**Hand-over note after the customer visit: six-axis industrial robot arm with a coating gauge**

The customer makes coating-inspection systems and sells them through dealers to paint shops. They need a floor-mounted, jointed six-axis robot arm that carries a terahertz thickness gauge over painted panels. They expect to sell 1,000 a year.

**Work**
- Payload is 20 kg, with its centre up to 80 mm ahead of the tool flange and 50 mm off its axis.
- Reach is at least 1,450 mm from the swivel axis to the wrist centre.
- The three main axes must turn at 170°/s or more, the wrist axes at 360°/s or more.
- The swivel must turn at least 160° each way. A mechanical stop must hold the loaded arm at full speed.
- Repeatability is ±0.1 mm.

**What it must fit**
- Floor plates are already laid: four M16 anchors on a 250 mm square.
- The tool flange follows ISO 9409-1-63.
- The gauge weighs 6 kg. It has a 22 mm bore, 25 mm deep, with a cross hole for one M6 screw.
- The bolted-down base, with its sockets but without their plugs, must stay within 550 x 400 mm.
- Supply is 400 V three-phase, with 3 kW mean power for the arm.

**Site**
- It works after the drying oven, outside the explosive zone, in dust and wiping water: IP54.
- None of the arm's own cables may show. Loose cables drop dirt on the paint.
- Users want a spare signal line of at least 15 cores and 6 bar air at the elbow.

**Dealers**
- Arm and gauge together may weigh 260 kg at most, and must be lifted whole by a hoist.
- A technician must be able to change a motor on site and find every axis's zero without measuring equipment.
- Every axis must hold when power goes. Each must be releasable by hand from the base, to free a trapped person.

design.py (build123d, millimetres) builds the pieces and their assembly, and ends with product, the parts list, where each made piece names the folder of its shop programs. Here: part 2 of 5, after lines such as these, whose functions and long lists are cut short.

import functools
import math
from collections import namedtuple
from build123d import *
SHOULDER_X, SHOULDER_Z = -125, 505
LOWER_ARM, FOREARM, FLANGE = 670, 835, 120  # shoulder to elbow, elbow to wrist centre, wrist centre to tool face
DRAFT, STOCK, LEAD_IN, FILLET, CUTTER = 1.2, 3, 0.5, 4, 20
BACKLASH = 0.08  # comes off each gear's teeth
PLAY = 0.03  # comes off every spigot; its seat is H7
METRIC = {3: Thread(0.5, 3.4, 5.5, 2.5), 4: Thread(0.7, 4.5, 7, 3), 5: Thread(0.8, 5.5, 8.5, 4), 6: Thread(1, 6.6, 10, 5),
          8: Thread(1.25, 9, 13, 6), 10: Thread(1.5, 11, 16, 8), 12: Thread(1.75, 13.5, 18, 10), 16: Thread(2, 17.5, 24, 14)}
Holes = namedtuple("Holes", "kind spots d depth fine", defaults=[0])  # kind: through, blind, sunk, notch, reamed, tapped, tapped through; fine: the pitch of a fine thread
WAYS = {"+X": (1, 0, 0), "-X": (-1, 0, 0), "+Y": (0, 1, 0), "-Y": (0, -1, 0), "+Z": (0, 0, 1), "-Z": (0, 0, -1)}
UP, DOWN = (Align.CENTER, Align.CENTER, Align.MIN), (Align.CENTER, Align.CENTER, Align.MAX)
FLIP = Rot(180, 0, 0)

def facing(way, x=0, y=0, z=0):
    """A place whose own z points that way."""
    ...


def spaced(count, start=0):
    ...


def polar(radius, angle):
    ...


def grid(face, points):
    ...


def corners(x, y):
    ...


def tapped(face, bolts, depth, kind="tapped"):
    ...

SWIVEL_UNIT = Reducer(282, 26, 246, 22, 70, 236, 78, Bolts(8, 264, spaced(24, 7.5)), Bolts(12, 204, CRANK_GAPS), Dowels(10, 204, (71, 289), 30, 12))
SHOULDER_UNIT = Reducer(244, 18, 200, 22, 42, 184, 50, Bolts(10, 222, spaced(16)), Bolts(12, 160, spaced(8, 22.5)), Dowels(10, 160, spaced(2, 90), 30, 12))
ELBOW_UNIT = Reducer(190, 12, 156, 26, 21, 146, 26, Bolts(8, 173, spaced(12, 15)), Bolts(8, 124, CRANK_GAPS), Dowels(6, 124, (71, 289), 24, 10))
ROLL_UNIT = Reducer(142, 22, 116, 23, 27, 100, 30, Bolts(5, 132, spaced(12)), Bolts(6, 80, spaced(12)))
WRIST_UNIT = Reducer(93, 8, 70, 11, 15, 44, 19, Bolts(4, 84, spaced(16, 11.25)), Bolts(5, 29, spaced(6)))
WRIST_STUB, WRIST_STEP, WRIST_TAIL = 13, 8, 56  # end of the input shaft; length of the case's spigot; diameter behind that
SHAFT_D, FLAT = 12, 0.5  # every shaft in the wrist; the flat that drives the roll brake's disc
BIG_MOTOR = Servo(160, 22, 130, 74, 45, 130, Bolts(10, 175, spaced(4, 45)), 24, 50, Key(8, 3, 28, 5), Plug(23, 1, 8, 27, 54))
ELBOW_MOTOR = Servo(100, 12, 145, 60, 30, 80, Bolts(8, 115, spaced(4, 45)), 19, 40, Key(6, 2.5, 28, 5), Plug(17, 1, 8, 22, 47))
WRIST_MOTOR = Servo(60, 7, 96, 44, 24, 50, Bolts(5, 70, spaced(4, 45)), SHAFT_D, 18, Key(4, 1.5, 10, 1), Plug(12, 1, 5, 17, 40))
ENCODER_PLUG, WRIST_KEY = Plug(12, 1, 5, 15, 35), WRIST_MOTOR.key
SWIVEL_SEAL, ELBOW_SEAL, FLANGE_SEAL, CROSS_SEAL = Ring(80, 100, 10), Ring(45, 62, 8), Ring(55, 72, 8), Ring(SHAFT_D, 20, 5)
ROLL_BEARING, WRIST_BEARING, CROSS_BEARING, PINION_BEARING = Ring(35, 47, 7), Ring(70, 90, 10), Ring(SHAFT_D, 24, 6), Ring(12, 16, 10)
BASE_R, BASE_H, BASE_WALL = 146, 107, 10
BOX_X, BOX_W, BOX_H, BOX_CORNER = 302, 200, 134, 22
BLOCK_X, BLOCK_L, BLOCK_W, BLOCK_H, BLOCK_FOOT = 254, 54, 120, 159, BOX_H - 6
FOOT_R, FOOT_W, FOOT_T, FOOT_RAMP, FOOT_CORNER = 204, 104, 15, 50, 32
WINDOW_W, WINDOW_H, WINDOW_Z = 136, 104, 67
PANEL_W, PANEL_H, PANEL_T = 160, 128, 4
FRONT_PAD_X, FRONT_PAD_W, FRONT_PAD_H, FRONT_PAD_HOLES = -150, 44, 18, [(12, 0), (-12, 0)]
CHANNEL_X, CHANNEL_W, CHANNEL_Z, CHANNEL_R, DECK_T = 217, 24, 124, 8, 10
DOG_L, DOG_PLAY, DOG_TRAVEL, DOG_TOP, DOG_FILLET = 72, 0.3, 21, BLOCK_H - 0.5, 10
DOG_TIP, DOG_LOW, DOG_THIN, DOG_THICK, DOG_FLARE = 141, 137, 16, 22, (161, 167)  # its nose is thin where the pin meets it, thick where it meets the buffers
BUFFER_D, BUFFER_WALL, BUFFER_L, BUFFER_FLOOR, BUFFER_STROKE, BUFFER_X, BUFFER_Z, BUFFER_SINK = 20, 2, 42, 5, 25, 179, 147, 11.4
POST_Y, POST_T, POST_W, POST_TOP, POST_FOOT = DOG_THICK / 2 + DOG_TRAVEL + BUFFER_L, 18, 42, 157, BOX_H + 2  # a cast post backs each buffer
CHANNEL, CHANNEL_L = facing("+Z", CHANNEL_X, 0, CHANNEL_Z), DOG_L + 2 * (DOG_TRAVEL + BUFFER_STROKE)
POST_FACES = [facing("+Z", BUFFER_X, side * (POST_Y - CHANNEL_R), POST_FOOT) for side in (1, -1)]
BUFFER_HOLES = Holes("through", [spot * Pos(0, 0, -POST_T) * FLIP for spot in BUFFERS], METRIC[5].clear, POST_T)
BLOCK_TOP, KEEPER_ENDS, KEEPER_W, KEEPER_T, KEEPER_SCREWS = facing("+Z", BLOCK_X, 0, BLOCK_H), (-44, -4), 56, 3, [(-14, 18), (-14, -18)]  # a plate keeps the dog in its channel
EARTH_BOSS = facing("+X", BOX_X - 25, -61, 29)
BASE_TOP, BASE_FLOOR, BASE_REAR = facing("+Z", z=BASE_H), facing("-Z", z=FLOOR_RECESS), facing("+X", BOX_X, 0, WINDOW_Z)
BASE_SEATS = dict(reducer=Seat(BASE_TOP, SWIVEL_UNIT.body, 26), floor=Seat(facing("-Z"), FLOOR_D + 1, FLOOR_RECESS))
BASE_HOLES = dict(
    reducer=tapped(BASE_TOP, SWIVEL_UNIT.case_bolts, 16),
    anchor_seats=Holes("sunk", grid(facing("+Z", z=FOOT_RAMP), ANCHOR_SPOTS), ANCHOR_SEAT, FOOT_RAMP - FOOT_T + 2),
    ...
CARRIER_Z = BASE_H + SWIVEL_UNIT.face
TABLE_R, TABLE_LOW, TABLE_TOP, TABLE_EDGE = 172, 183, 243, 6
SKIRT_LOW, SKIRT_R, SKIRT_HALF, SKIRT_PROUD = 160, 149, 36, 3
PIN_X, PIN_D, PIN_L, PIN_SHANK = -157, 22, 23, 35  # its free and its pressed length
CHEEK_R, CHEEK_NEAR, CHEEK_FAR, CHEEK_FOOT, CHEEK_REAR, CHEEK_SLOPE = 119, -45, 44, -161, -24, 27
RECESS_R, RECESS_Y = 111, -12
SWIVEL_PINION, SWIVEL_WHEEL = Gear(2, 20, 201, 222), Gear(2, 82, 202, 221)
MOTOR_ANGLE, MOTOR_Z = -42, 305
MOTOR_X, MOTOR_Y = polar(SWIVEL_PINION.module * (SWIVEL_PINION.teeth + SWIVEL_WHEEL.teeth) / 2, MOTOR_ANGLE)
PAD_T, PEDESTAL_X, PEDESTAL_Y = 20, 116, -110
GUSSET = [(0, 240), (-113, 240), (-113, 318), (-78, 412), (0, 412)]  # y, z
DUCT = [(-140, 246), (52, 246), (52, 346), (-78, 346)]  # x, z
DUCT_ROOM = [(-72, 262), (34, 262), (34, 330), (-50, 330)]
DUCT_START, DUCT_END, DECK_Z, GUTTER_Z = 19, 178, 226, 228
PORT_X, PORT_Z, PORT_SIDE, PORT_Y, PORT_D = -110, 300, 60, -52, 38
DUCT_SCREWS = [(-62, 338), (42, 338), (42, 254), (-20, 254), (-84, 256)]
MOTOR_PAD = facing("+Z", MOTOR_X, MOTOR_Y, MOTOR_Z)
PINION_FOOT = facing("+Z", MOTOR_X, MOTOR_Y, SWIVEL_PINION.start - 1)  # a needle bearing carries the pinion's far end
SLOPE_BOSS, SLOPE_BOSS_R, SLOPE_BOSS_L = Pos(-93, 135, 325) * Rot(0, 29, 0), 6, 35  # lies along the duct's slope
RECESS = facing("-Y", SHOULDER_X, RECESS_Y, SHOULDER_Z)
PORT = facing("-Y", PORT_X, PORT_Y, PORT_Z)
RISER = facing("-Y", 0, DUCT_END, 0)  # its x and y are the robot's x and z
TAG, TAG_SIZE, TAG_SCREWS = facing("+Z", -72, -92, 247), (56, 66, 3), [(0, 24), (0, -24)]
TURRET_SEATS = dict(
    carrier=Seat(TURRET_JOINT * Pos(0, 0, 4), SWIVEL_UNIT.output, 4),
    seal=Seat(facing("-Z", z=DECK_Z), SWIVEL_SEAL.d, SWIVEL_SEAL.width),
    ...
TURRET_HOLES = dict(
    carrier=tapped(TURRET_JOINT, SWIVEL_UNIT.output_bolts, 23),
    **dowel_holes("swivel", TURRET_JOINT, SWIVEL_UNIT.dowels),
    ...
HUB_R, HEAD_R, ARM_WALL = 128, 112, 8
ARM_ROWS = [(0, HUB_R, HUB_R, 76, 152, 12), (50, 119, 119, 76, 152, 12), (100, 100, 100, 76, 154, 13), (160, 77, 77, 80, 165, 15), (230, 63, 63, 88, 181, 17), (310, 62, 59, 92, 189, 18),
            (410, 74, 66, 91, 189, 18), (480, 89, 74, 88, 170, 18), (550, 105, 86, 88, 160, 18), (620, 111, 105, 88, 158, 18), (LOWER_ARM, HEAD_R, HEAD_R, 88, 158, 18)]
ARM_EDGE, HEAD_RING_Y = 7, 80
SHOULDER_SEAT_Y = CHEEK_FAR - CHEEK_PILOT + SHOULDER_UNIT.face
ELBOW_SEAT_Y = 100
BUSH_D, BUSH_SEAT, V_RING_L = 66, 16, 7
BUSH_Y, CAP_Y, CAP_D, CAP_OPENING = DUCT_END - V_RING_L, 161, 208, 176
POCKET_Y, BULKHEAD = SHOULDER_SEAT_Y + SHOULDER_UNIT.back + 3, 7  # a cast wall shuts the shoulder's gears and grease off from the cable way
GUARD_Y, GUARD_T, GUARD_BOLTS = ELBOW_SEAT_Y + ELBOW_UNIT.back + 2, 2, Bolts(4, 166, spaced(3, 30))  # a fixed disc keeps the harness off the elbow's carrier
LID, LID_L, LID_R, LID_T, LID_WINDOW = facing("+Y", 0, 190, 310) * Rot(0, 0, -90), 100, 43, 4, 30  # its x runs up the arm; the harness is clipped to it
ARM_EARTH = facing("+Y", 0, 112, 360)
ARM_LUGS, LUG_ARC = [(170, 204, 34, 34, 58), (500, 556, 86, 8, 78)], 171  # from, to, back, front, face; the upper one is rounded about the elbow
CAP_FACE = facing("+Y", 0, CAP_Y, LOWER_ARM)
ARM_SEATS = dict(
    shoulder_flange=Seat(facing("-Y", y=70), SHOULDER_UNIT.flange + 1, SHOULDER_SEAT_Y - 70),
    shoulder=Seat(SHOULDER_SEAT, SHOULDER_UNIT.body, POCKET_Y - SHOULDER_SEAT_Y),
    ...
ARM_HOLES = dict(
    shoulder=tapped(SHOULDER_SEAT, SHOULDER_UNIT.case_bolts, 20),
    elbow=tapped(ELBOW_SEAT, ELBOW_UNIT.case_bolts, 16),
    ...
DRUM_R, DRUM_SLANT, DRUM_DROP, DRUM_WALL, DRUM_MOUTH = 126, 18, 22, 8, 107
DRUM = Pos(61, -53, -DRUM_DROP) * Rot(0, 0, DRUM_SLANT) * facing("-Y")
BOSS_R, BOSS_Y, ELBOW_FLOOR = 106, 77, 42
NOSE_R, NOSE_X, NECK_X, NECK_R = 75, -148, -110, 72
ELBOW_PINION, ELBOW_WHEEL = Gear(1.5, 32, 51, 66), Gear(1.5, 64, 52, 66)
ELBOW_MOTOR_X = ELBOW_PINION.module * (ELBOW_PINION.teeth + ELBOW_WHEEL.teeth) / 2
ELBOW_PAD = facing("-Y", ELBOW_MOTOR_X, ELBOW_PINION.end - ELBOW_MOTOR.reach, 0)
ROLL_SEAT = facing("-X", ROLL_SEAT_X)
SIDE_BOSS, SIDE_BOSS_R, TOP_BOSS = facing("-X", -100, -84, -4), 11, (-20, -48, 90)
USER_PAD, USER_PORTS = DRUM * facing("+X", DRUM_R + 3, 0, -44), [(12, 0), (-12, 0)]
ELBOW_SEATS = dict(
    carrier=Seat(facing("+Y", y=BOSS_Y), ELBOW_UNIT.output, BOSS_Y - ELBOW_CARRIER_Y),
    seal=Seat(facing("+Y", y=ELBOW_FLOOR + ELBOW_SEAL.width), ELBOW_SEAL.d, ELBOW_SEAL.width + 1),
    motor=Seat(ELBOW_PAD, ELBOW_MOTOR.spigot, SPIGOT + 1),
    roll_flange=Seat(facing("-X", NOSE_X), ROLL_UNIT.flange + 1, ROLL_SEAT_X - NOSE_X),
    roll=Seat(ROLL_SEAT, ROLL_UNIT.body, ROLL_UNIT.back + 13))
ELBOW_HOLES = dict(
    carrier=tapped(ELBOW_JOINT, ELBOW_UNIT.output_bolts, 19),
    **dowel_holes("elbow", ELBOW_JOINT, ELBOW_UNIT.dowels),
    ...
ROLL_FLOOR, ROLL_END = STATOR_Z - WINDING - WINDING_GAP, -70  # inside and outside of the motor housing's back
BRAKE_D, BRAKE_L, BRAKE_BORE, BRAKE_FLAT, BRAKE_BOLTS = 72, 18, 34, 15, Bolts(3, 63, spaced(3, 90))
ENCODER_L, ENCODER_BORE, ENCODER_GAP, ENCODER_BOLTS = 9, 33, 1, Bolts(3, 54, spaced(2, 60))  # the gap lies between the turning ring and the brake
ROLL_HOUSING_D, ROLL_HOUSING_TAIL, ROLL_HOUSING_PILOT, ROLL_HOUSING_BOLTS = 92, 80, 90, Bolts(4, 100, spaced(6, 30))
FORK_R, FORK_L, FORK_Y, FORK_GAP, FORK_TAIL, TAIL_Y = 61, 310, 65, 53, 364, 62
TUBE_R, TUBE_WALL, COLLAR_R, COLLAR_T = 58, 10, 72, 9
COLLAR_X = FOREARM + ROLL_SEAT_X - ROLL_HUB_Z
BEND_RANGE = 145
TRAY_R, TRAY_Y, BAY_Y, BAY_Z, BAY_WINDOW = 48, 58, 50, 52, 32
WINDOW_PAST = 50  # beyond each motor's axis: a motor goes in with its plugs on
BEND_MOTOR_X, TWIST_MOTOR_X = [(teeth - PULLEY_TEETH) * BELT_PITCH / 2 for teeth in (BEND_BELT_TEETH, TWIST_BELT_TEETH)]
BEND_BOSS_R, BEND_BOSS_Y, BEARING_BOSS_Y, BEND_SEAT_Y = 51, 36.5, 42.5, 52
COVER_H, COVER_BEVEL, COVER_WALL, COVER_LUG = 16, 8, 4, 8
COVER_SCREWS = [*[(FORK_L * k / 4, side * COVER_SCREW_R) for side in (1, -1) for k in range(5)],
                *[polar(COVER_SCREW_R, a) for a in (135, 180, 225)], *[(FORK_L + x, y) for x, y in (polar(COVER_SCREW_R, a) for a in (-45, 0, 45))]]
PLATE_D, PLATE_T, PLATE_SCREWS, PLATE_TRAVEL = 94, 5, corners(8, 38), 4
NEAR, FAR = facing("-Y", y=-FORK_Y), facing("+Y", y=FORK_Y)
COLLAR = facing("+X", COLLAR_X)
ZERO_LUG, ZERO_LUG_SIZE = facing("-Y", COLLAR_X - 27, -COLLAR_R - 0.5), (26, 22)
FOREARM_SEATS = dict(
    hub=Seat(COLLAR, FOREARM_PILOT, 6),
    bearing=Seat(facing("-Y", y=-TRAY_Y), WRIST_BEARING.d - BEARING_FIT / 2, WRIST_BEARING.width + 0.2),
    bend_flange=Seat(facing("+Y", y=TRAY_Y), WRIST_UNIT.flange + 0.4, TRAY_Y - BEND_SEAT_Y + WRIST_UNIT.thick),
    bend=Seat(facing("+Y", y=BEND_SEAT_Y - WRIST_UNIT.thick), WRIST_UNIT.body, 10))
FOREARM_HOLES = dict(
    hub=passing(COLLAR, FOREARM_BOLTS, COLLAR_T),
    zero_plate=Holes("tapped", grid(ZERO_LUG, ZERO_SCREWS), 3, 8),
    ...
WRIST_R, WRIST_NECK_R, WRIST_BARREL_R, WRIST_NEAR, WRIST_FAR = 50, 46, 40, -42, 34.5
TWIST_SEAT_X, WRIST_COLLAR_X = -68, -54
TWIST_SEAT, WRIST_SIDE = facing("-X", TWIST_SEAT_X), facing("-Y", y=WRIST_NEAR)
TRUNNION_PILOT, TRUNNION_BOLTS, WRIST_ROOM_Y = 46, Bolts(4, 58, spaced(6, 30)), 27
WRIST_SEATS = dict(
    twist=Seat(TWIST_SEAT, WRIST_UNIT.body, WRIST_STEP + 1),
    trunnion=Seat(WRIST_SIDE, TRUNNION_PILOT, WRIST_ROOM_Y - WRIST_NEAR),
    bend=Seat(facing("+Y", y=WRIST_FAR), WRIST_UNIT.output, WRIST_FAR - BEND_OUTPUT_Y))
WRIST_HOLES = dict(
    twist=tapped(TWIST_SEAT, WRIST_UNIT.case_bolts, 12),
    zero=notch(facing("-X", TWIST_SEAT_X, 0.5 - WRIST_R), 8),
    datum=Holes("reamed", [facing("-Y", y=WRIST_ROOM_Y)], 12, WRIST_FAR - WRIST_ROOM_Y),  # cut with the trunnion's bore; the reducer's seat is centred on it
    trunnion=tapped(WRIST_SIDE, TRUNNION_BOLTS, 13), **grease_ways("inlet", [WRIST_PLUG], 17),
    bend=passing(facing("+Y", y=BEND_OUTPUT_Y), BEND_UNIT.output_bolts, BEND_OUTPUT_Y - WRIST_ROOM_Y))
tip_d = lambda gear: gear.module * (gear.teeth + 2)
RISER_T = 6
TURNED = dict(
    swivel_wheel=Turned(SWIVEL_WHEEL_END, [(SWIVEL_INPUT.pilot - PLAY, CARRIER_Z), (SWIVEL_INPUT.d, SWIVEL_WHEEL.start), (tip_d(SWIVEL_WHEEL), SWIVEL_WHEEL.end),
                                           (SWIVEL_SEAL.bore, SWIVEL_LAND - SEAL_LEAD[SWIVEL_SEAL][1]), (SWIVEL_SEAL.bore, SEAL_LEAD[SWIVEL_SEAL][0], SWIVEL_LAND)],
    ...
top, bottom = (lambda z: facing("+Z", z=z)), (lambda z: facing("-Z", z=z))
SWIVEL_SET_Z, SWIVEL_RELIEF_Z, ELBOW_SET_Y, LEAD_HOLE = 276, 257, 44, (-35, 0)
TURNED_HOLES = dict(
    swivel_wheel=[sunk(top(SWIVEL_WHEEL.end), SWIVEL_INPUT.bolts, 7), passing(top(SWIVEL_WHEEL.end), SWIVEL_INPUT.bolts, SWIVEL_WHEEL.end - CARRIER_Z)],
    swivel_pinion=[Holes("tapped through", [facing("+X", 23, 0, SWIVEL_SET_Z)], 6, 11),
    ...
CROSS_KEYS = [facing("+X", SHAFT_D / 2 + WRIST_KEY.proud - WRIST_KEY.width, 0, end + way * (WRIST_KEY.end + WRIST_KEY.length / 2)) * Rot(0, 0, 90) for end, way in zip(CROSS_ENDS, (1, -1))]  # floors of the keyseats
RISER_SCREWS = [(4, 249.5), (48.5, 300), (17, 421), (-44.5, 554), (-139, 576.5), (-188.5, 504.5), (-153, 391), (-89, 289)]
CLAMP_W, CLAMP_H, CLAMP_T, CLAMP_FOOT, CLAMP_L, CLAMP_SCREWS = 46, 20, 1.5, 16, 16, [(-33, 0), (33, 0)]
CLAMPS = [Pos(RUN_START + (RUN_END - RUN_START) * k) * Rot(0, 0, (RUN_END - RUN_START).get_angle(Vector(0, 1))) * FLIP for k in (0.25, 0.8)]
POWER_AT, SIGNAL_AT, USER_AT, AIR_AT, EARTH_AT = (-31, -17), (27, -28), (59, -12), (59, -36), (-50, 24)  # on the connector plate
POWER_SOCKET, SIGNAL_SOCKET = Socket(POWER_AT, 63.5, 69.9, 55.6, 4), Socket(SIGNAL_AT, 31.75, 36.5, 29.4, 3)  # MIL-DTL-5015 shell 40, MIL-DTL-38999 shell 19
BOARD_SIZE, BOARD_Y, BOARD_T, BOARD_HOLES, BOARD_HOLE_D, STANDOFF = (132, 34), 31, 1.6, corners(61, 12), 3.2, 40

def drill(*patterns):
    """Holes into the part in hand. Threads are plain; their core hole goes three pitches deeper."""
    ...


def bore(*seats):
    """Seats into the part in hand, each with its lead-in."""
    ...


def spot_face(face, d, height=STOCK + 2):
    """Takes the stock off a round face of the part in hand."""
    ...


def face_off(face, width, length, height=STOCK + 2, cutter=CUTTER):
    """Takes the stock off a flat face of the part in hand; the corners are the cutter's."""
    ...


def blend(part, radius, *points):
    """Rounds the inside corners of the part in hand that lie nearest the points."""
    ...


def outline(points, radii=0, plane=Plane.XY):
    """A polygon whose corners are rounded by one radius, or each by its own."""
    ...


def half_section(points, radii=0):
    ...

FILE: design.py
def spun(points, radii=0, at=Location()):
    """A body of revolution from (radius, z) points."""
    with BuildPart() as body:
        revolve(half_section(points, radii), Axis.Z)
    return at * body.part


def drafted(sketch, way, ahead, behind=0, taper=DRAFT):
    """A sketch on the parting, drawn out to one side or to both, with draft."""
    with BuildPart() as body:
        for amount, sign in ((ahead, 1), (behind, -1)):
            if amount:
                face = sketch.face() if sketch.face().normal_at().dot(Vector(WAYS[way])) * sign > 0 else -sketch.face()
                extrude(face, amount=amount, taper=taper)
    return body.part


def drum_on_its_side(radius, way, start, end):
    """A cylinder whose axis lies in the parting z = 0; its ends have draft."""
    plan = [(start, -radius - 4), (end, -radius - 4), (end, radius + 4), (start, radius + 4)]
    with BuildPart() as drum:
        add(drafted(outline([point[::1 if "X" in way else -1] for point in plan]), "+Z", radius + 1, radius + 1))
        with Locations(facing(way) * Pos(0, 0, start - 1)):
            Cylinder(radius, end - start + 2, align=UP, mode=Mode.INTERSECT)
    return drum.part


def stadium(start, end, radius, plane=Plane.XY):
    with BuildSketch(plane) as sketch:
        with Locations(((start + end) / 2, 0)):
            SlotCenterToCenter(end - start, 2 * radius)
    return sketch.sketch


def run_of(start, steps):
    """The corners (radius, z) of one side of a turned piece."""
    points = []
    for *diameters, z in steps:
        points += [point for point in ((diameters[0] / 2, start), (diameters[-1] / 2, z)) if point not in points[-1:]]
        start = z
    return points


def profile(turned):
    """The outside and the inside of a turned piece, both from its low end, with every outer corner broken."""
    sides = []
    for steps, sign in ((turned.outside, 1), (turned.inside, -1)):
        points = run_of(turned.start, steps)
        if not points:
            sides.append([(0, turned.start), (0, turned.outside[-1][-1])])
            continue
        padded = [(points[0][0] - sign * 9, points[0][1]), *points, (points[-1][0] - sign * 9, points[-1][1])]
        side = []
        for a, b, c in zip(padded, padded[1:], padded[2:]):
            before, after = Vector(*a) - Vector(*b), Vector(*c) - Vector(*b)
            if b[0] and sign * before.cross(after).Z < 0 and before.get_angle(after) < 120:
                side += [tuple(Vector(*b) + way.normalized() * (way.length if way.length < 1.5 * LEAD_IN else LEAD_IN))[:2] for way in (before, after)]
            else:
                side.append(b)
        sides.append(list(dict.fromkeys((round(r, 3), round(z, 3)) for r, z in side)))
    return sides


def turned_section(turned):
    outside, inside = profile(turned)
    solid = [k for k, (r, z) in enumerate(inside) if r == 0]  # a blind bore's floor ends on the axis
    return half_section([*outside, *[point for k, point in enumerate(inside) if k not in solid[1:-1]][::-1]])


def involute(gear, backlash, over):
    """One flank as (radius, half angle of the tooth), from root to tip; pressure angle 20 degrees."""
    pitch = gear.module * gear.teeth / 2
    base, root, tip = pitch * math.cos(math.radians(20)), pitch - 1.25 * gear.module, pitch + gear.module + over
    unwound = lambda r: math.tan(a := math.acos(min(base / r, 1))) - a
    half = (math.pi * gear.module / 2 - backlash) / (2 * pitch) + unwound(pitch)
    low = max(base, root)
    return [(r, math.degrees(half - unwound(r))) for r in sorted({root, low, (low + tip) / 2, tip})]


def toothed(gear, backlash, over=0):
    """The outline of a spur gear, with a tooth on +x."""
    flank = involute(gear, backlash, over)
    with BuildSketch() as sketch:
        edges = []
        for a in spaced(gear.teeth):
            rising, falling = [[polar(r, a + side * half) for r, half in flank] for side in (-1, 1)]
            for points in (rising, falling):
                edges.append(Edge.make_three_point_arc(*points[-3:]))
                edges += [Edge.make_line(*points[:2])] * (len(points) > 3)
            edges += [Edge.make_line(rising[-1], falling[-1]), Edge.make_line(falling[0], polar(flank[0][0], a + 360 / gear.teeth - flank[0][1]))]
        add(Face(Wire(edges)))
    return sketch.sketch


def cut_teeth(gear):
    """Cuts the gaps of a spur gear into the blank in hand."""
    teeth = toothed(gear, BACKLASH, 0.1)
    with BuildSketch(Plane.XY.offset(gear.start), mode=Mode.PRIVATE) as gaps:
        Circle(tip_d(gear) / 2 + 1)
        add(teeth, mode=Mode.SUBTRACT)
    extrude(gaps.sketch, amount=gear.end - gear.start, dir=(0, 0, 1), mode=Mode.SUBTRACT)


# ================================================================ castings: each is its body less its room, then machined
@functools.cache
def base_body():
    low = Plane.XY.offset(-STOCK)
    with BuildPart() as feet:
        for angle in spaced(4, 45):
            pad = outline([(0, -FOOT_W / 2), (FOOT_R, -FOOT_W / 2), (FOOT_R, FOOT_W / 2), (0, FOOT_W / 2)], (0, FOOT_CORNER, FOOT_CORNER, 0), low)
            add(Rot(0, 0, angle) * drafted(pad, "+Z", FOOT_RAMP + STOCK))
        add(spun([(BASE_R - 6, FOOT_RAMP + 6), (BASE_R + 14, FOOT_T), (FOOT_R + 30, FOOT_T), (FOOT_R + 30, FOOT_RAMP + 6)], (0, 26, 0, 0)), mode=Mode.SUBTRACT)
    with BuildPart() as base:
        add(drafted(outline([(60, -BOX_W / 2), (BOX_X, -BOX_W / 2), (BOX_X, BOX_W / 2), (60, BOX_W / 2)], (0, BOX_CORNER, BOX_CORNER, 0), low), "+Z", BOX_H + STOCK))
        fillet(base.edges().group_by(Axis.Z)[-1], FILLET)
        add(spun([(0, BASE_H + STOCK), (BASE_R + 2, BASE_H + STOCK), (BASE_R + 18, BOX_H + 2), (0, BOX_H + 2)]), mode=Mode.SUBTRACT)  # room for the reducer
        add(spun([(0, -STOCK), (BASE_R, -STOCK), (BASE_R - 2.3, BASE_H + STOCK), (0, BASE_H + STOCK)]))
        add(feet.part)
        block = outline([(BLOCK_X + x, y) for x, y in corners(BLOCK_L / 2, BLOCK_W / 2)], FILLET + 2, Plane.XY.offset(BLOCK_FOOT))
        add(drafted(block, "+Z", BLOCK_H + STOCK - BLOCK_FOOT))
        panel = outline([(BOX_X - 4.5 + x, y) for x, y in corners(10, PANEL_W / 2 + 4)], 0, low)
        add(drafted(panel, "+Z", WINDOW_Z + PANEL_H / 2 + STOCK + 2))
        blend(base, FILLET, (BLOCK_X - BLOCK_L / 2, 0, BOX_H))
        blend(base, 6, *[(106, side * BOX_W / 2, 78) for side in (1, -1)])
        blend(base, 6, *[(*polar(BASE_R, angle), FOOT_T) for angle in (66, 114, 156, 204, 246, 294)])
        spread = (BUFFER_Z - BLOCK_FOOT) * math.tan(math.radians(DRAFT))
        for side in (1, -1):  # the buffers' posts
            post = [(BUFFER_X + x, side * (POST_Y + (POST_T - STOCK) / 2 + y)) for x, y in corners(POST_W / 2 + spread, (POST_T + STOCK) / 2 + spread)]
            add(drafted(outline(post, 3, Plane.XY.offset(BLOCK_FOOT)), "+Z", POST_TOP - BLOCK_FOOT))
        front = outline([(FRONT_PAD_X + 10 + x, y) for x, y in corners(10.3, FRONT_PAD_W / 2)], 2, low)
        add(drafted(front, "+Z", FRONT_PAD_H + STOCK))
    return base.part


@functools.cache
def base_room():
    lip, wall = SWIVEL_UNIT.body / 2 - STOCK, BASE_R - BASE_WALL - 1
    with BuildPart() as room:
        add(spun([(0, -STOCK - 1), (lip, -STOCK - 1), (lip, 26), (wall, 34), (wall, 70), (lip, 82), (lip, BASE_H + STOCK + 1), (0, BASE_H + STOCK + 1)]))
        roof, deck = BOX_H - BASE_WALL, CHANNEL_Z - DECK_T  # it is lower under the dog's channel
        side = outline([(110, 28), (BASE_R + 6, 28), (BASE_R + 22, 10), (BOX_X - 17, 10), (BOX_X - 17, roof), (CHANNEL_X + 27, roof), (CHANNEL_X + 17, deck), (BASE_R + 22, deck), (BASE_R + 8, 76), (110, 76)],
                       (0, 6, 6, 6, 6, 6, 6, 6, 6, 0), Plane.XZ)
        extrude(side, amount=BOX_W / 2 - BASE_WALL - 4, both=True)
        extrude(Plane(EARTH_BOSS).offset(-16) * stadium(-30, 0, 7), amount=28, dir=(1, 0, 0), mode=Mode.SUBTRACT)
        extrude(Plane(BASE_REAR).offset(STOCK + 4) * outline(corners(WINDOW_W / 2, WINDOW_H / 2), 8), amount=30, dir=(-1, 0, 0))
    return room.part


def make_base():
    with BuildPart() as base:
        add(base_body())
        add(base_room(), mode=Mode.SUBTRACT)
        face_off(facing("-Z"), 700, 700)
        spot_face(BASE_TOP, 2 * BASE_R + 2)
        face_off(BLOCK_TOP, BLOCK_L + 10, BLOCK_W + 10)
        face_off(CHANNEL, CHANNEL_W, CHANNEL_L, BLOCK_H - CHANNEL_Z + 1, 2 * CHANNEL_R)
        for face in POST_FACES:
            with Locations(face):
                Box(POST_W + 4, 2 * CHANNEL_R, POST_TOP - POST_FOOT + 1, align=UP, mode=Mode.SUBTRACT)
        face_off(BASE_REAR, BOX_W, 2 * BOX_H + 40, 10)
        bore(*BASE_SEATS.values())
        drill(*BASE_HOLES.values(), BUFFER_HOLES)
        with Locations(*BUFFER_HOLES.spots):
            CounterSinkHole(BUFFER_HOLES.d / 2, BUFFER_SINK / 2, POST_T, 90)
    return base.part


def sector(shape, half):
    """What lies within an angle on each side of the turret's front."""
    with BuildPart() as part:
        add(shape)
        extrude(outline([(0, 0), polar(300, 180 - half), polar(300, 180 + half)]), amount=TABLE_TOP, dir=(0, 0, 1), mode=Mode.INTERSECT)
    return part.part


def cheek_outline():
    on_rim = lambda angle: (SHOULDER_X + polar(CHEEK_R, angle)[0], SHOULDER_Z + polar(CHEEK_R, angle)[1])
    front, rear = on_rim(180 + CHEEK_SLOPE), on_rim(-16)
    knee = (CHEEK_FOOT, front[1] - (CHEEK_FOOT - front[0]) / math.tan(math.radians(CHEEK_SLOPE)))
    with BuildSketch(Plane.XZ) as sketch:
        with BuildLine():
            ThreePointArc(rear, on_rim(90), front)
            Polyline(front, knee, (CHEEK_FOOT, TABLE_TOP - 10), (CHEEK_REAR, TABLE_TOP - 10), (CHEEK_REAR, 420), rear)
        make_face()
        fillet(sketch.vertices().sort_by_distance((*knee, 0))[0], 220)
    return sketch.sketch


@functools.cache
def turret_body():
    side = lambda points, radii=0: outline(points, radii, Plane.XZ)
    box = lambda x0, x1, z0, z1, radii=0: side([(x0, z0), (x1, z0), (x1, z1), (x0, z1)], radii)
    half = BIG_MOTOR.side / 2 + 2
    with BuildPart() as pad:
        add(drafted(box(MOTOR_X - half + 1.5, MOTOR_X + half + 2, MOTOR_Z - PAD_T - 3, MOTOR_Z + STOCK + 2), "-Y", half - MOTOR_Y, half + MOTOR_Y + 1))
        fillet(pad.edges().group_by(Axis.Y)[0].filter_by(lambda e: abs(e.tangent_at().Z) > 0.9), 18)
    with BuildPart() as gusset:
        add(drafted(box(CHEEK_REAR - 6, CHEEK_REAR + 8, 230, 420), "-Y", 120))
        extrude(outline(GUSSET, (0, 0, 30, 20, 0), Plane.YZ), amount=60, both=True, mode=Mode.INTERSECT)
    with BuildPart() as table:
        extrude(outline([(0, SKIRT_LOW), (180, SKIRT_LOW), (180, TABLE_TOP), (0, TABLE_TOP + 4)], 0, Plane.YZ), amount=180, both=True)  # its top falls away from the parting
        add(spun([(0, CARRIER_Z - 4 - STOCK), (136, CARRIER_Z - 4 - STOCK), (138, TABLE_LOW), (TABLE_R, TABLE_LOW), (TABLE_R, TABLE_TOP + 5), (0, TABLE_TOP + 5)]), mode=Mode.INTERSECT)
        fillet(table.edges().filter_by(GeomType.ELLIPSE), TABLE_EDGE)
        mirror(about=Plane.XZ)
    with BuildPart() as turret:
        add(table.part)
        rim = TABLE_R + SKIRT_PROUD
        add(sector(spun([(SKIRT_R, SKIRT_LOW - STOCK), (rim, SKIRT_LOW - STOCK), (rim, TABLE_LOW - 1), (TABLE_R, TABLE_LOW - 1), (TABLE_R, TABLE_LOW + 2), (SKIRT_R, TABLE_LOW + 2)]), SKIRT_HALF))
        add(spun([(0, SKIRT_LOW - STOCK), (15, SKIRT_LOW - STOCK), (15, TABLE_LOW + 2), (0, TABLE_LOW + 2)], at=Pos(PIN_X + 1.5, 0)))  # backs the stop pin
        add(drafted(cheek_outline(), "-Y", -CHEEK_NEAR, CHEEK_FAR + STOCK))
        add(drafted(box(-178, -110, 590, 636, (0, 0, 4, 6)), "+Y", CHEEK_FAR - 2))  # lugs on the crown, for the blocks with which a cell may limit the shoulder's range
        add(drafted(side([(-144, 600), (-66, 590), (-66, 626), (-96, 646), (-144, 646)], (0, 0, 14, 26, 12)), "-Y", 18, CHEEK_FAR - 4))
        add(drafted(box(-90, -52, 570, 615, (0, 0, 4, 0)), "-Y", -CHEEK_NEAR - 3, 20))
        add(drafted(box(PORT_X - PORT_SIDE / 2 - 1, PORT_X + PORT_SIDE / 2 + 1, PORT_Z - PORT_SIDE / 2 - 1, PORT_Z + PORT_SIDE / 2 + 1, 4), "-Y", STOCK - PORT_Y))
        add(drafted(box(CHEEK_REAR - 2, PEDESTAL_X + 2, TABLE_TOP - 8, MOTOR_Z - 4), "-Y", -PEDESTAL_Y - 2, 22))
        add(pad.part)
        add(gusset.part)
        add(Pos(0, DUCT_START) * drafted(side([(x, z + (3.5 if z > 300 else -9)) for x, z in DUCT], (16, 6, 12, 40)), "+Y", DUCT_END + STOCK - DUCT_START))
        add(drafted(box(TAG.position.X - 31, TAG.position.X + 31, 236, TAG.position.Z + STOCK + 1), "-Y", TAG_SIZE[1] / 2 + 2 - TAG.position.Y))
        add(spun([(0, STOCK), (RECESS_R - 0.8, STOCK), (RECESS_R, RECESS_Y - CHEEK_NEAR + 1), (0, RECESS_Y - CHEEK_NEAR + 1)], at=RECESS), mode=Mode.SUBTRACT)
        add(spun([(0, -70), (56, -70), (54, RECESS_Y), (55, 10), (0, 10)], at=RECESS), mode=Mode.SUBTRACT)  # way of the input gear
        blend(turret, 5, (CHEEK_REAR - 5, CHEEK_NEAR, 330))
        blend(turret, 5, (50, PEDESTAL_Y, TABLE_TOP), (PEDESTAL_X, -54, TABLE_TOP + 3), (85, 22, TABLE_TOP + 3))
        blend(turret, 5, *[(CHEEK_FOOT, y, TABLE_TOP + 3) for y in (-20, 20)])
        blend(turret, 5, (-108, CHEEK_FAR + STOCK, 294))
        add(spun([(0, 0), (SLOPE_BOSS_R, 0), (SLOPE_BOSS_R, -SLOPE_BOSS_L), (0, -SLOPE_BOSS_L)], (0, 0, 3, 0), SLOPE_BOSS))
    return turret.part


@functools.cache
def turret_room():
    low, wheel = CARRIER_Z - 4 - STOCK - 1, tip_d(SWIVEL_WHEEL) / 2 + 4
    with BuildPart() as room:
        extrude(outline([(-12, -92), (104, -92), (104, 8), (-12, 8)], 10, Plane.XY.offset(GUTTER_Z + 8)), amount=44, dir=(0, 0, 1))  # inside the pedestal
        Cylinder(54, MOTOR_Z, align=UP, mode=Mode.SUBTRACT)
        add(spun([(0, low), (wheel, low), (wheel, DECK_Z - STOCK), (44, DECK_Z - STOCK), (44, 282), (0, 282)], (0, 0, 3, 0, 12, 0)))
        extrude(outline([(6, 240), (72, 240), (116, 266), (116, 295), (6, 295)], 6, Plane.YZ), amount=30, both=True)  # where the harness turns into the duct
        rise = MOTOR_Z + 8 - PINION_FOOT.position.Z
        add(spun([(0, STOCK), (27, STOCK), (27, rise), (0, rise)], (0, 3, 0, 0), PINION_FOOT))
        extrude(Plane.XZ.offset(-DUCT_START - 11) * outline(DUCT_ROOM, 10), amount=DUCT_END + STOCK - DUCT_START - 10, dir=(0, 1, 0))
        extrude(outline([(-146, 241), (-35, 241), (-35, 368), (-166, 372), (-148, 310)], 10, Plane.XZ), amount=33, both=True)  # inside the cheek's leg
        extrude(outline([(-112, 256), (0, 256), (0, 330), (-68, 330)], 8, Plane.XZ.offset(-44)), amount=116, dir=(0, 1, 0))  # under the duct's slope
        extrude(outline([(-100, 50), (36, 50), (36, 140), (-50, 140), (-100, 100)], 8, Plane.XY.offset(239)), amount=30, dir=(0, 0, 1))
        extrude(outline([(-14, -24), (-3, -24), (2, -3), (16, 11), (34, 17), (-14, 17)], 0, Plane.XY.offset(MOTOR_Z - 1.5)), amount=9, dir=(0, 0, 1))  # relieves the pad's corner, which no cutter reaches
        add(spun([(0, -30), (PORT_D / 2 - STOCK, -30), (PORT_D / 2 - STOCK, STOCK + 1), (0, STOCK + 1)], at=PORT))
    return room.part


def turret_gutter():  # lightens the turntable from below
    with BuildPart() as gutter:
        add(spun([(127, TABLE_LOW - 8), (160, TABLE_LOW - 8), (159, GUTTER_Z), (128, GUTTER_Z)], (0, 0, 5, 5)))
        add(sector(spun([(SKIRT_R - 2, 0), (TABLE_R, 0), (TABLE_R, TABLE_TOP), (SKIRT_R - 2, TABLE_TOP)]), SKIRT_HALF + 4), mode=Mode.SUBTRACT)
        with Locations((MOTOR_X, MOTOR_Y)):  # wall round the pinion
            Cylinder(37, TABLE_TOP, align=UP, mode=Mode.SUBTRACT)
        with Locations((PIN_X, 0)):  # and round the stop pin
            Cylinder(19, TABLE_TOP, align=UP, mode=Mode.SUBTRACT)
    return gutter.part


def make_turret():
    with BuildPart() as turret:
        add(turret_body())
        add([turret_room(), turret_gutter()], mode=Mode.SUBTRACT)
        spot_face(TURRET_SEATS["carrier"].face, 278)
        spot_face(TURRET_SEATS["seal"].face, SWIVEL_SEAL.d + 20)
        spot_face(RECESS, 2 * RECESS_R - 6)
        spot_face(TURRET_SEATS["shoulder"].face, 2 * CHEEK_R + 20)
        face_off(MOTOR_PAD * Pos(10, -10), BIG_MOTOR.side + 32, BIG_MOTOR.side + 32, 8)
        face_off(TAG * Pos(0, -12), TAG_SIZE[0] + 24, TAG_SIZE[1] + 34, cutter=50)
        face_off(PORT, PORT_SIDE + 10, PORT_SIDE + 10)
        face_off(RISER * FLIP, 400, 800)
        face_off(bottom(SKIRT_LOW), 400, 400)
        bore(*TURRET_SEATS.values())
        drill(*TURRET_HOLES.values())
    return turret.part


def arm_row(z):
    """The arm's section at z, on curves that pass through its rows and never overshoot them."""
    k = max(i for i, row in enumerate(ARM_ROWS[:-1]) if row[0] <= z)
    rates = [[(v - u) / (b[0] - a[0]) for u, v in zip(a[1:], b[1:])] for a, b in zip(ARM_ROWS, ARM_ROWS[1:])]
    slopes = [[0] * 5, *([2 * p * q / (p + q) if p * q > 0 else 0 for p, q in zip(a, b)] for a, b in zip(rates, rates[1:])), [0] * 5]
    step = ARM_ROWS[k + 1][0] - ARM_ROWS[k][0]
    t = (z - ARM_ROWS[k][0]) / step
    return [(1 + 2 * t) * (1 - t) ** 2 * a + t * (1 - t) ** 2 * step * p + t * t * (3 - 2 * t) * b + t * t * (t - 1) * step * q
            for a, b, p, q in zip(ARM_ROWS[k][1:], ARM_ROWS[k + 1][1:], slopes[k], slopes[k + 1])]


def arm_flank(x, inner, outer):
    """The inner and outer faces fall away from the parting."""
    fall = abs(x) * math.tan(math.radians(DRAFT))
    return [(x, inner + fall), (x, outer - fall)]


def arm_section(z, back, front, inner, outer, edge):
    points = [(0, inner), *arm_flank(back, inner, outer), (0, outer), *arm_flank(-front, inner, outer)[::-1]]
    return outline(points, [0, ARM_EDGE, edge, 0, edge, ARM_EDGE], Plane.XY.offset(z))


def arm_hub(z, way):
    """The half round that goes on from an end of the arm."""
    r, _, inner, outer, edge = arm_row(z)
    with BuildPart() as hub:
        extrude(outline([(0, inner), *arm_flank(r + 5, inner, outer), (0, outer)], 0, Plane.XY.offset(z)), amount=r + 5, dir=(0, 0, way))
        with Locations(facing("+Y", z=z)):
            Cylinder(r, 2 * outer, align=UP, mode=Mode.INTERSECT)
        for end, radius in ((0, ARM_EDGE), (-1, edge)):
            fillet(hub.edges().filter_by(GeomType.ELLIPSE).sort_by(Axis.Y)[end], radius)
        mirror(about=Plane.YZ)
    return hub.part


def lid_pad():
    y = LID.position.Y
    with BuildPart() as pad:
        extrude(Plane(LID).offset(STOCK + 1) * stadium(0, LID_L, LID_R + 1), amount=24, dir=(0, -1, 0))
        add(drafted(outline([(y - 30, 0), (y + STOCK + 0.5, 0), (y + STOCK + 0.5, LOWER_ARM), (y - 30, LOWER_ARM)], 0, Plane.YZ), "+X", 60, 60), mode=Mode.INTERSECT)
    return pad.part


@functools.cache
def arm_body():
    stations = [LOWER_ARM * k / 24 for k in range(25)]
    with BuildPart() as arm:
        loft([arm_section(z, *arm_row(z)) for z in stations])
        add([arm_hub(0, -1), arm_hub(LOWER_ARM, 1)])
        add(spun([(0, 0), (HEAD_R - 4, 0), (HEAD_R - 3, -16), (0, -16)], (0, 2, 0, 0), facing("-Y", 0, HEAD_RING_Y, LOWER_ARM)))
        add(spun([(0, STOCK), (BUSH_D / 2 + 10, STOCK), (BUSH_D / 2 + 16, -26), (0, -26)], at=ARM_SEATS["bush"].face))
        add(spun([(0, STOCK), (CAP_D / 2, STOCK), (CAP_D / 2 + 2, -12), (0, -12)], at=CAP_FACE))
        add(lid_pad())
        for start, end, back, front, face in ARM_LUGS:
            with BuildPart(mode=Mode.PRIVATE) as lug:
                add(drafted(outline([(face - 1, start), (96, start), (96, end), (face - 1, end)], (3, 0, 0, 3), Plane.YZ), "+X", back, front))
                if start > LOWER_ARM / 2:
                    with Locations(facing("+Y", z=LOWER_ARM)):
                        Cylinder(LUG_ARC, 100, align=UP, mode=Mode.INTERSECT)
            add(lug.part)
    return arm.part

@functools.cache
def arm_room():
    wall, ledge = POCKET_Y + BULKHEAD, GUARD_Y + STOCK
    floors = [(0, wall), (135, wall), (200, 0), (500, 0), (560, ledge), (LOWER_ARM, ledge)]  # the way rises over each reducer's seat

    def way(z):
        back, front, inner, outer, edge = arm_row(z)
        (a, p), (b, q) = next(pair for pair in zip(floors, floors[1:]) if z <= pair[1][0])
        p, q = [level or inner + ARM_WALL for level in (p, q)]
        t = (z - a) / (b - a)
        return arm_section(z, *[min(side - ARM_WALL - 1, most) for side, most in ((back, 62 + max(z - 400, 0) / 11), (front, 62))], p + (q - p) * t * t * (3 - 2 * t), outer - ARM_WALL, 8)

    with BuildPart() as room:
        loft([way(4 + 28 * k) for k in range(24)])
        split(bisect_by=Plane.XY.offset(70))
        split(bisect_by=Plane.XY.offset(612), keep=Keep.BOTTOM)
        r, roof = SHOULDER_UNIT.body / 2 - STOCK, ARM_ROWS[0][4] - ARM_WALL
        add(spun([(0, wall), (r, wall), (r, roof - 2), (BUSH_D / 2 - STOCK, roof), (BUSH_D / 2 - STOCK, BUSH_Y + STOCK + 1), (0, BUSH_Y + STOCK + 1)], (0, 6, 8, 10, 0, 0), facing("+Y")))
        r, flange, mouth = ELBOW_UNIT.body / 2 - STOCK, ELBOW_UNIT.flange / 2 - STOCK, CAP_OPENING / 2 - STOCK
        add(spun([(0, 74), (flange, 74), (flange, ELBOW_SEAT_Y - STOCK), (r, ELBOW_SEAT_Y - STOCK), (r, ledge), (HEAD_R - 9, ledge), (HEAD_R - 9, 148), (mouth, 148),
                  (mouth, CAP_Y + STOCK + 1), (0, CAP_Y + STOCK + 1)], (0, 0, 0, 0, 0, 6, 8, 0, 0, 0), facing("+Y", z=LOWER_ARM)))
        extrude(Plane(LID).offset(STOCK + 2) * stadium(0, LID_L, LID_WINDOW), amount=30, dir=(0, -1, 0))
        add(spun([(0, STOCK), (8, STOCK), (10, -16), (0, -16)], at=ARM_EARTH), mode=Mode.SUBTRACT)
    return room.part


def arm_pocket():  # for the shoulder's reducer
    r, flange = SHOULDER_UNIT.body / 2 - STOCK, SHOULDER_UNIT.flange / 2 - STOCK
    return spun([(0, 70), (flange, 70), (flange, SHOULDER_SEAT_Y - STOCK), (r, SHOULDER_SEAT_Y - STOCK), (r, POCKET_Y - STOCK), (0, POCKET_Y - STOCK)], at=facing("+Y"))


def make_lower_arm():
    with BuildPart() as arm:
        add(arm_body())
        add([arm_room(), arm_pocket()], mode=Mode.SUBTRACT)
        spot_face(ARM_SEATS["bush"].face, BUSH_D + 30)
        spot_face(CAP_FACE, CAP_D + 6)
        face_off(LID * Pos(LID_L / 2, 0), 2 * LID_L + 10, 2 * LID_R + 20)
        bore(*ARM_SEATS.values())
        drill(*ARM_HOLES.values())
    return arm.part


def egg(radius, plane):
    """A round whose widest line lies in the elbow housing's parting, below its centre."""
    wide = radius + 0.8
    with BuildSketch(plane) as sketch:
        with BuildLine():
            ThreePointArc(polar(radius, 2), (0, radius), polar(radius, 178))
            Line(polar(radius, 178), (-wide, -DRUM_DROP))
            Spline((-wide, -DRUM_DROP), (0, -radius - 2), (wide, -DRUM_DROP), tangents=((0.03, -1), (0.03, 1)), tangent_scalars=(1.25, 1.25))
            Line((wide, -DRUM_DROP), polar(radius, 2))
        make_face()
    return sketch.sketch


def bowl(wall):
    r = DRUM_R - wall
    return [(0, STOCK), (r, STOCK), (r, -106 + wall), (0, -118 + wall)], (0, 0, 64 - wall, 0)


@functools.cache
def elbow_body():
    with BuildPart() as elbow:
        extrude(egg(BOSS_R, Plane.XZ.offset(-BOSS_Y - STOCK)), amount=60, dir=(0, -1, 0))
        add(drafted(outline([(-150, 28), (150, 28), (150, 100), (-150, 100)], 0, Plane.XY.offset(-DRUM_DROP)), "+Z", 140, 100), mode=Mode.INTERSECT)
        add(spun(*bowl(0), DRUM))
        extrude(egg(NECK_R, Plane.YZ.offset(NECK_X)), amount=90, dir=(1, 0, 0))
        extrude(egg(NOSE_R + 2, Plane.YZ.offset(NOSE_X - STOCK)), amount=NECK_X - NOSE_X + STOCK + 4, dir=(1, 0, 0))
        x, y, z = SIDE_BOSS.position  # two bosses for a dress pack; the side one runs down to the parting
        rib = [(y - SIDE_BOSS_R - 0.7, -DRUM_DROP), (y + 4, -DRUM_DROP - 9), (y + 16, -DRUM_DROP - 9), (y + 17, -DRUM_DROP), (y + 16, z + SIDE_BOSS_R), (y - SIDE_BOSS_R, z + SIDE_BOSS_R)]
        extrude(outline(rib, (0, 0, 0, 0, 0, SIDE_BOSS_R - 0.5), Plane.YZ.offset(x - 2)), amount=56, dir=(1, 0, 0))
        x, y, z = TOP_BOSS
        boss = drafted(outline([(x + u, y + v) for u, v in corners(20, 11)], 5, Plane.XY.offset(40)), "+Z", z - 40)
        add(boss.fillet(2, boss.edges().group_by(Axis.Z)[-1]))
        add(spun([(0, STOCK), (24, STOCK - 0.6), (25, -20), (0, -20)], at=USER_PAD))
        blend(elbow, 6, (-53, -61, 39), (-35, -8, NECK_R))  # the neck into the drum, above and below
        blend(elbow, 6, (-62, -4, -NECK_R), (-65, -62, -51))
    return elbow.part


@functools.cache
def elbow_room():
    wheel, pad = tip_d(ELBOW_WHEEL) / 2 + 3, ELBOW_MOTOR.side / 2 + 3
    r = DRUM_R - DRUM_WALL
    with BuildPart() as room:
        add(spun([(0, STOCK + 1), (DRUM_MOUTH, STOCK + 1), (DRUM_MOUTH, -18), (r, -28), (r, -106 + DRUM_WALL), (0, -118 + DRUM_WALL)], (0, 0, 0, 0, 64 - DRUM_WALL, 0), DRUM))
        add(spun([(0, 0), (54, 0), (54, 100), (0, 100)], at=facing("+X", NECK_X + 6)))
        split(bisect_by=Plane.XZ.offset(-ELBOW_FLOOR), keep=Keep.TOP)
        extrude(Plane(ELBOW_PAD).offset(STOCK) * outline(corners(pad, pad), 10), amount=30, dir=(0, 1, 0), mode=Mode.SUBTRACT)
        r, flange = ROLL_UNIT.body / 2 - STOCK, ROLL_UNIT.flange / 2 - STOCK
        motor, step = ROLL_HOUSING_D / 2 + 3, -ELBOW_SEATS["roll"].depth - 2
        add(spun([(0, 32), (flange, 32), (flange, STOCK), (r, STOCK), (r, step), (motor, step - 4), (motor, ROLL_FLOOR - 2), (motor - 10, ROLL_END - 2), (0, ROLL_END - 2)], at=ROLL_SEAT))
        add(spun([(0, 30), (ELBOW_SEAL.d / 2 - 5, 30), (ELBOW_SEAL.d / 2 - 5, ELBOW_FLOOR + ELBOW_SEAL.width), (wheel, ELBOW_FLOOR + ELBOW_SEAL.width), (wheel, BOSS_Y + STOCK + 1), (0, BOSS_Y + STOCK + 1)], at=facing("+Y")))
        add(spun([(0, 10), (28, 10), (28, ELBOW_PINION.end + 2.5), (0, ELBOW_PINION.end + 2.5)], at=facing("+Y", ELBOW_MOTOR_X)))
    return room.part


def make_elbow_housing():
    with BuildPart() as elbow:
        add(elbow_body())
        add(elbow_room(), mode=Mode.SUBTRACT)
        spot_face(DRUM, 2 * DRUM_R + 12, 12)
        spot_face(USER_PAD, 54)
        spot_face(ELBOW_SEATS["carrier"].face, 2 * BOSS_R + 20)
        spot_face(ELBOW_SEATS["roll_flange"].face, 2 * NOSE_R + 26)
        face_off(ELBOW_PAD, ELBOW_MOTOR.side + 6, ELBOW_MOTOR.side + 6)
        add(spun([(NOSE_R, 1), (NOSE_R + 13, 1), (NOSE_R + 13, NOSE_X - NECK_X), (NOSE_R, NOSE_X - NECK_X)], at=ELBOW_SEATS["roll_flange"].face), mode=Mode.SUBTRACT)
        bore(*ELBOW_SEATS.values())
        drill(*ELBOW_HOLES.values())
    return elbow.part


@functools.cache
def forearm_body():
    plan = lambda y: drafted(outline([(-100, -y), (500, -y), (500, y), (-100, y)]), "+Z", 70, 70)
    with BuildPart() as tail:
        extrude(stadium(FORK_L - 60, FORK_TAIL, FORK_R - 1, Plane.XZ), amount=FORK_Y, both=True)
        add(plan(TAIL_Y + 1), mode=Mode.INTERSECT)
        fillet(tail.edges().filter_by(lambda e: abs(e.center().Y) > 50 and abs(e.center().Z) > 20), 8)
    with BuildPart() as gap:  # what the wrist sweeps through
        add(drafted(outline([(-100, -FORK_GAP), (46, -FORK_GAP), (98, -FORK_GAP), (98, FORK_GAP), (46, FORK_GAP), (-100, FORK_GAP)], (0, 0, 44, 44, 0, 0)), "+Z", 70, 70, -DRAFT))
        for side in (1, -1):
            along, across = [(x, 0, side * z) for x, z in (polar(1, 180 - BEND_RANGE), polar(1, 270 - BEND_RANGE))]
            extrude(Plane((0, 0, 0), x_dir=across, z_dir=along) * stadium(0, 40, FORK_GAP - 0.2), amount=260, dir=along)
    with BuildPart() as forearm:
        extrude(stadium(0, FORK_L, FORK_R, Plane.XZ), amount=FORK_Y + 6, both=True)
        add(plan(FORK_Y + STOCK + 1), mode=Mode.INTERSECT)
        add(gap.part, mode=Mode.SUBTRACT)
        add(tail.part)
        add(spun([(0, STOCK + 1), (TUBE_R - TUBE_WALL, STOCK + 1), (COLLAR_R, STOCK - 1), (COLLAR_R, -COLLAR_T - 2), (TUBE_R, -COLLAR_T - 3.5), (TUBE_R, FORK_TAIL - COLLAR_X), (0, FORK_TAIL - COLLAR_X)], at=COLLAR))
        for way, y in (("+Y", BEND_BOSS_Y), ("-Y", BEARING_BOSS_Y)):
            add(spun([(0, y), (30, y), (BEND_BOSS_R, y + 1.8), (BEND_BOSS_R, TRAY_Y), (0, TRAY_Y)], at=facing(way)))
        (x, y, _), (length, width) = ZERO_LUG.position, ZERO_LUG_SIZE
        add(drafted(outline([(x - length / 2, -50), (x - length / 2, y - 2), (x + length / 2, y - 2), (x + length / 2, -50)], (0, 3, 3, 0)), "+Z", width / 2, width / 2))
        add(drafted(outline([(x + u, 32 + v) for u, v in corners(length / 2, 6)], 2, Plane.XY.offset(-36)), "-Z", 26))  # a second lug, under the tube
        blend(forearm, 6, *[(FORK_TAIL + 15, 0, side * TUBE_R) for side in (1, -1)])
    return forearm.part


@functools.cache
def forearm_room():
    with BuildPart() as room:
        extrude(outline([(106, 0), (182, -BAY_Z), (FORK_TAIL + 36, -BAY_Z), (FORK_TAIL + 36, BAY_Z), (182, BAY_Z)], (10, 40, 36, 36, 40), Plane.XZ), amount=BAY_Y, both=True)
        window = [((BEND_MOTOR_X + TWIST_MOTOR_X) / 2 + x, z) for x, z in corners((TWIST_MOTOR_X - BEND_MOTOR_X) / 2 + WINDOW_PAST, BAY_WINDOW)]
        extrude(outline(window, 14, Plane.XZ), amount=TRAY_Y + 2, both=True)
        add(spun([(0, STOCK + 1), (TUBE_R - TUBE_WALL, STOCK + 1), (TUBE_R - TUBE_WALL, FORK_TAIL - COLLAR_X), (0, FORK_TAIL - COLLAR_X)], at=COLLAR))
        for side in (1, -1):
            extrude(stadium(0, FORK_L, TRAY_R - 2, Plane.XZ.offset(side * (TRAY_Y + 2))), amount=FORK_Y - TRAY_Y + STOCK, dir=(0, -side, 0))
        near, far = WRIST_BEARING.d / 2 - STOCK, WRIST_UNIT.body / 2 - STOCK
        add(spun([(0, -70), (near, -70), (near, 2 - BEARING_BOSS_Y), (far, -32), (far, 47), (43, 47), (43, 70), (0, 70)], at=facing("+Y")))  # through both ears
    return room.part


def make_forearm():
    with BuildPart() as forearm:
        add(forearm_body())
        add(forearm_room(), mode=Mode.SUBTRACT)
        for face in (NEAR, FAR):
            face_off(face, 1000, 200, 8)
            extrude(Plane(face).offset(TRAY_Y - FORK_Y) * stadium(0, FORK_L, TRAY_R), amount=FORK_Y - TRAY_Y + 1, dir=Plane(face).z_dir, mode=Mode.SUBTRACT)
        spot_face(COLLAR, 2 * COLLAR_R + 10)
        face_off(ZERO_LUG, ZERO_LUG_SIZE[0] + 6, ZERO_LUG_SIZE[1] + 10, cutter=8)
        add(spun([(TUBE_R + 1, -COLLAR_T), (COLLAR_R + 4, -COLLAR_T), (COLLAR_R + 4, -COLLAR_T - 4), (TUBE_R + 1, -COLLAR_T - 4)], at=COLLAR), mode=Mode.SUBTRACT)
        bore(*FOREARM_SEATS.values())
        drill(*FOREARM_HOLES.values())
    return forearm.part


@functools.cache
def wrist_body():
    with BuildPart() as wrist:
        add(spun([(0, WRIST_COLLAR_X - 4), (WRIST_NECK_R, WRIST_COLLAR_X - 4), (WRIST_BARREL_R - 1, -6), (0, 0)], at=facing("+X")))
        add(drafted(outline([(-60, -38.8), (10, -38.8), (10, WRIST_FAR - 0.5), (-60, WRIST_FAR - 0.5)]), "+Z", 60, 60), mode=Mode.INTERSECT)
        add(drum_on_its_side(WRIST_BARREL_R, "+Y", WRIST_NEAR - STOCK, WRIST_FAR + STOCK))
        add(drum_on_its_side(WRIST_R, "+X", TWIST_SEAT_X - STOCK, WRIST_COLLAR_X))
        for side in (1, -1):
            blend(wrist, FILLET, (-8, 0, side * WRIST_BARREL_R))
        blend(wrist, 3, *[(WRIST_COLLAR_X - 1, 0, side * WRIST_NECK_R) for side in (1, -1)])
    return wrist.part


@functools.cache
def wrist_room():
    with BuildPart() as room:
        r = WRIST_TAIL / 2 + 2
        add(spun([(0, STOCK + 1), (WRIST_UNIT.body / 2 - STOCK, STOCK + 1), (WRIST_UNIT.body / 2 - STOCK, -6), (r, -8), (r, -13), (24, -17), (24, TWIST_SEAT_X), (0, TWIST_SEAT_X)], at=TWIST_SEAT))
        add(spun([(0, STOCK + 1), (TRUNNION_PILOT / 2 - STOCK, STOCK + 1), (TRUNNION_PILOT / 2 - STOCK, WRIST_NEAR - WRIST_ROOM_Y + 2.5), (0, WRIST_NEAR - WRIST_ROOM_Y + 2.5)], at=WRIST_SIDE))
    return room.part


def make_wrist_body():
    with BuildPart() as wrist:
        add(wrist_body())
        add(wrist_room(), mode=Mode.SUBTRACT)
        spot_face(TWIST_SEAT, 2 * WRIST_R + 10)
        spot_face(WRIST_SIDE, 2 * WRIST_BARREL_R + 4)
        spot_face(WRIST_SEATS["bend"].face, 2 * WRIST_BARREL_R + 4)
        bore(*WRIST_SEATS.values())
        drill(*WRIST_HOLES.values())
    return wrist.part


SIDE_COVER_HOLES = dict(heads=Holes("sunk", grid(facing("+Z", z=COVER_H), COVER_SCREWS), METRIC[4].head + 1, COVER_H - COVER_LUG),
                        screws=Holes("through", grid(facing("+Z", z=COVER_LUG), COVER_SCREWS), METRIC[4].clear, COVER_LUG),
                        dimples=Holes("sunk", grid(facing("+Z", z=COVER_H), [polar(43, a) for a in spaced(16)[6:11]]), 4, 1))


@functools.cache
def side_cover_body():
    with BuildPart() as cover:
        add(drafted(stadium(0, FORK_L, FORK_R, Plane.XY.offset(-2)), "+Z", COVER_H + 2, taper=2))
        chamfer(cover.edges().group_by(Axis.Z)[-1], COVER_BEVEL - 2)
    return cover.part


@functools.cache
def side_cover_room():
    with BuildPart() as room:
        add(drafted(stadium(0, FORK_L, TRAY_R + 1, Plane.XY.offset(-3)), "+Z", COVER_H + 3 - COVER_WALL, taper=5))
        fillet(room.edges().group_by(Axis.Z)[-1], FILLET)
    return room.part


def make_side_cover():
    with BuildPart() as cover:
        add(side_cover_body())
        add(side_cover_room(), mode=Mode.SUBTRACT)
        face_off(facing("-Z"), 1000, 200)
        drill(*SIDE_COVER_HOLES.values())
    return cover.part


def make_stop_dog():
    front, back = CHANNEL_X - CHANNEL_W / 2 + DOG_PLAY, CHANNEL_X + CHANNEL_W / 2 - DOG_PLAY
    half = [((DOG_TIP, DOG_THIN / 2), 3), ((DOG_FLARE[0], DOG_THIN / 2), DOG_FILLET), ((DOG_FLARE[1], DOG_THICK / 2), 3), ((front, DOG_THICK / 2), DOG_FILLET), ((front, DOG_L / 2), CHANNEL_R), ((back, DOG_L / 2), CHANNEL_R)]
    rim = half + [((x, -y), radius) for (x, y), radius in half[::-1]]
    with BuildPart() as dog:
        extrude(outline([point for point, _ in rim], [radius for _, radius in rim], Plane.XY.offset(CHANNEL_Z)), amount=DOG_TOP - CHANNEL_Z)
        under = outline([(DOG_TIP - 1, CHANNEL_Z - 1), (front, CHANNEL_Z - 1), (front, DOG_LOW), (DOG_TIP - 1, DOG_LOW)], (0, 0, 2, 0), Plane.XZ)
        extrude(under, amount=DOG_L, both=True, mode=Mode.SUBTRACT)  # the nose reaches out over the channel's wall
    return dog.part


# ================================================================ turned pieces
def turned_piece(name):
    with BuildPart() as piece:
        revolve(turned_section(TURNED[name]), Axis.Z)
        drill(*TURNED_HOLES.get(name, []))
    return piece.part


def keyway(motor, start, end, play=PLAY):
    """The keyway of a hub in hand, toward +x."""
    with Locations((0, 0, start)):
        Box(motor.shaft / 2 + motor.key.proud + 0.3, motor.key.width + play, end - start, align=(Align.MIN, Align.CENTER, Align.MIN), mode=Mode.SUBTRACT)


def make_swivel_wheel():
    with BuildPart() as wheel:
        add(turned_piece("swivel_wheel"))
        cut_teeth(SWIVEL_WHEEL)
    return wheel.part


def make_swivel_pinion():
    with BuildPart() as pinion:
        add(turned_piece("swivel_pinion"))
        cut_teeth(SWIVEL_PINION)
        keyway(BIG_MOTOR, SWIVEL_RELIEF_Z, MOTOR_Z)
    return pinion.part


def make_elbow_wheel():
    with BuildPart() as wheel:
        add(turned_piece("elbow_wheel"))
        cut_teeth(ELBOW_WHEEL)
    return wheel.part


def make_elbow_pinion():
    with BuildPart() as pinion:
        add(turned_piece("elbow_pinion"))
        cut_teeth(ELBOW_PINION)
        keyway(ELBOW_MOTOR, 0, ELBOW_PINION.end + 1)
    return pinion.part


def shaft_key(motor, end, way=-1):
    """The key of a bought shaft in hand, toward +x; way leads from the end into the shaft."""
    key = motor.key
    with BuildSketch(Plane.YZ, mode=Mode.PRIVATE) as plan:
        with Locations((0, end + way * (key.end + key.length / 2))):
            SlotOverall(key.length, key.width, rotation=90)
    extrude(plan.sketch, amount=motor.shaft / 2 + key.proud, dir=(1, 0, 0))


def make_parallel_key():
    with BuildPart() as key:
        with BuildSketch():
            SlotOverall(WRIST_KEY.length, WRIST_KEY.width)
        extrude(amount=WRIST_KEY.width)
        chamfer(key.faces().filter_by(Plane.XY).edges(), 0.2)
    return key.part


def make_cross_shaft():
    with BuildPart() as shaft:
        add(turned_piece("cross_shaft"))
        with BuildSketch(*CROSS_KEYS):
            SlotOverall(WRIST_KEY.length, WRIST_KEY.width)
        extrude(amount=WRIST_KEY.width, mode=Mode.SUBTRACT)
    return shaft.part


def make_rotor_shaft():
    with BuildPart() as shaft:
        add(turned_piece("rotor_shaft"))
        with Locations((BRAKE_BORE / 2 - FLAT, 0, ROLL_END - BRAKE_L - ENCODER_GAP)):  # the brake's disc slides on this flat
            Box(2, BRAKE_BORE, BRAKE_FLAT + ENCODER_GAP, align=(Align.MIN, Align.CENTER, Align.MIN), mode=Mode.SUBTRACT)
    return shaft.part


def make_roll_motor_housing():
    return turned_piece("roll_motor_housing")


def make_roll_hub():
    return turned_piece("roll_hub")


def make_wrist_cap():
    return turned_piece("wrist_cap")


def make_tool_flange():
    return turned_piece("tool_flange")


def make_tool_adapter():
    return turned_piece("tool_adapter")


def make_trunnion():
    return turned_piece("trunnion")


def make_stop_pin():
    return turned_piece("stop_pin")


def make_stop_buffer():
    return turned_piece("stop_buffer")


def make_stator_liner():
    return turned_piece("stator_liner")


def make_shoulder_bush():
    return turned_piece("shoulder_bush")


def make_swivel_tube():
    return turned_piece("swivel_tube")


def make_elbow_tube():
    return turned_piece("elbow_tube")


def make_roll_tube():
    return turned_piece("roll_tube")


# ================================================================ plates and gaskets
def round_holes(points, d):
    """Holes into the sketch in hand."""
    with Locations(*points):
        Circle(d / 2, mode=Mode.SUBTRACT)


def socket_screws(socket):
    return [(socket.at[0] + x, socket.at[1] + y) for x, y in corners(socket.pitch / 2, socket.pitch / 2)]


RISER_FIXINGS, RISER_SINK = Holes("through", grid(bottom(0), [(x, -z) for x, z in DUCT_SCREWS]), METRIC[5].clear, RISER_T), 11.4
PLATE_HOLES = dict(  # drilled and tapped after cutting
    connector_plate=[Holes("tapped through", grid(top(PANEL_T), points), d, PANEL_T) for points, d in (
        *[(socket_screws(socket), socket.screw) for socket in (POWER_SOCKET, SIGNAL_SOCKET)], ([(x, BOARD_Y + y) for x, y in BOARD_HOLES], 3), ([EARTH_AT], 5))],
    riser_plate=[Holes("tapped through", grid(top(RISER_T), RISER_SCREWS), 5, RISER_T),
                 Holes("tapped through", [spot for clamp in CLAMPS for spot in grid(clamp, CLAMP_SCREWS)], 4, RISER_T)],
    motor_plate=[tapped(top(PLATE_T), WRIST_MOTOR.bolts, PLATE_T, "tapped through")])
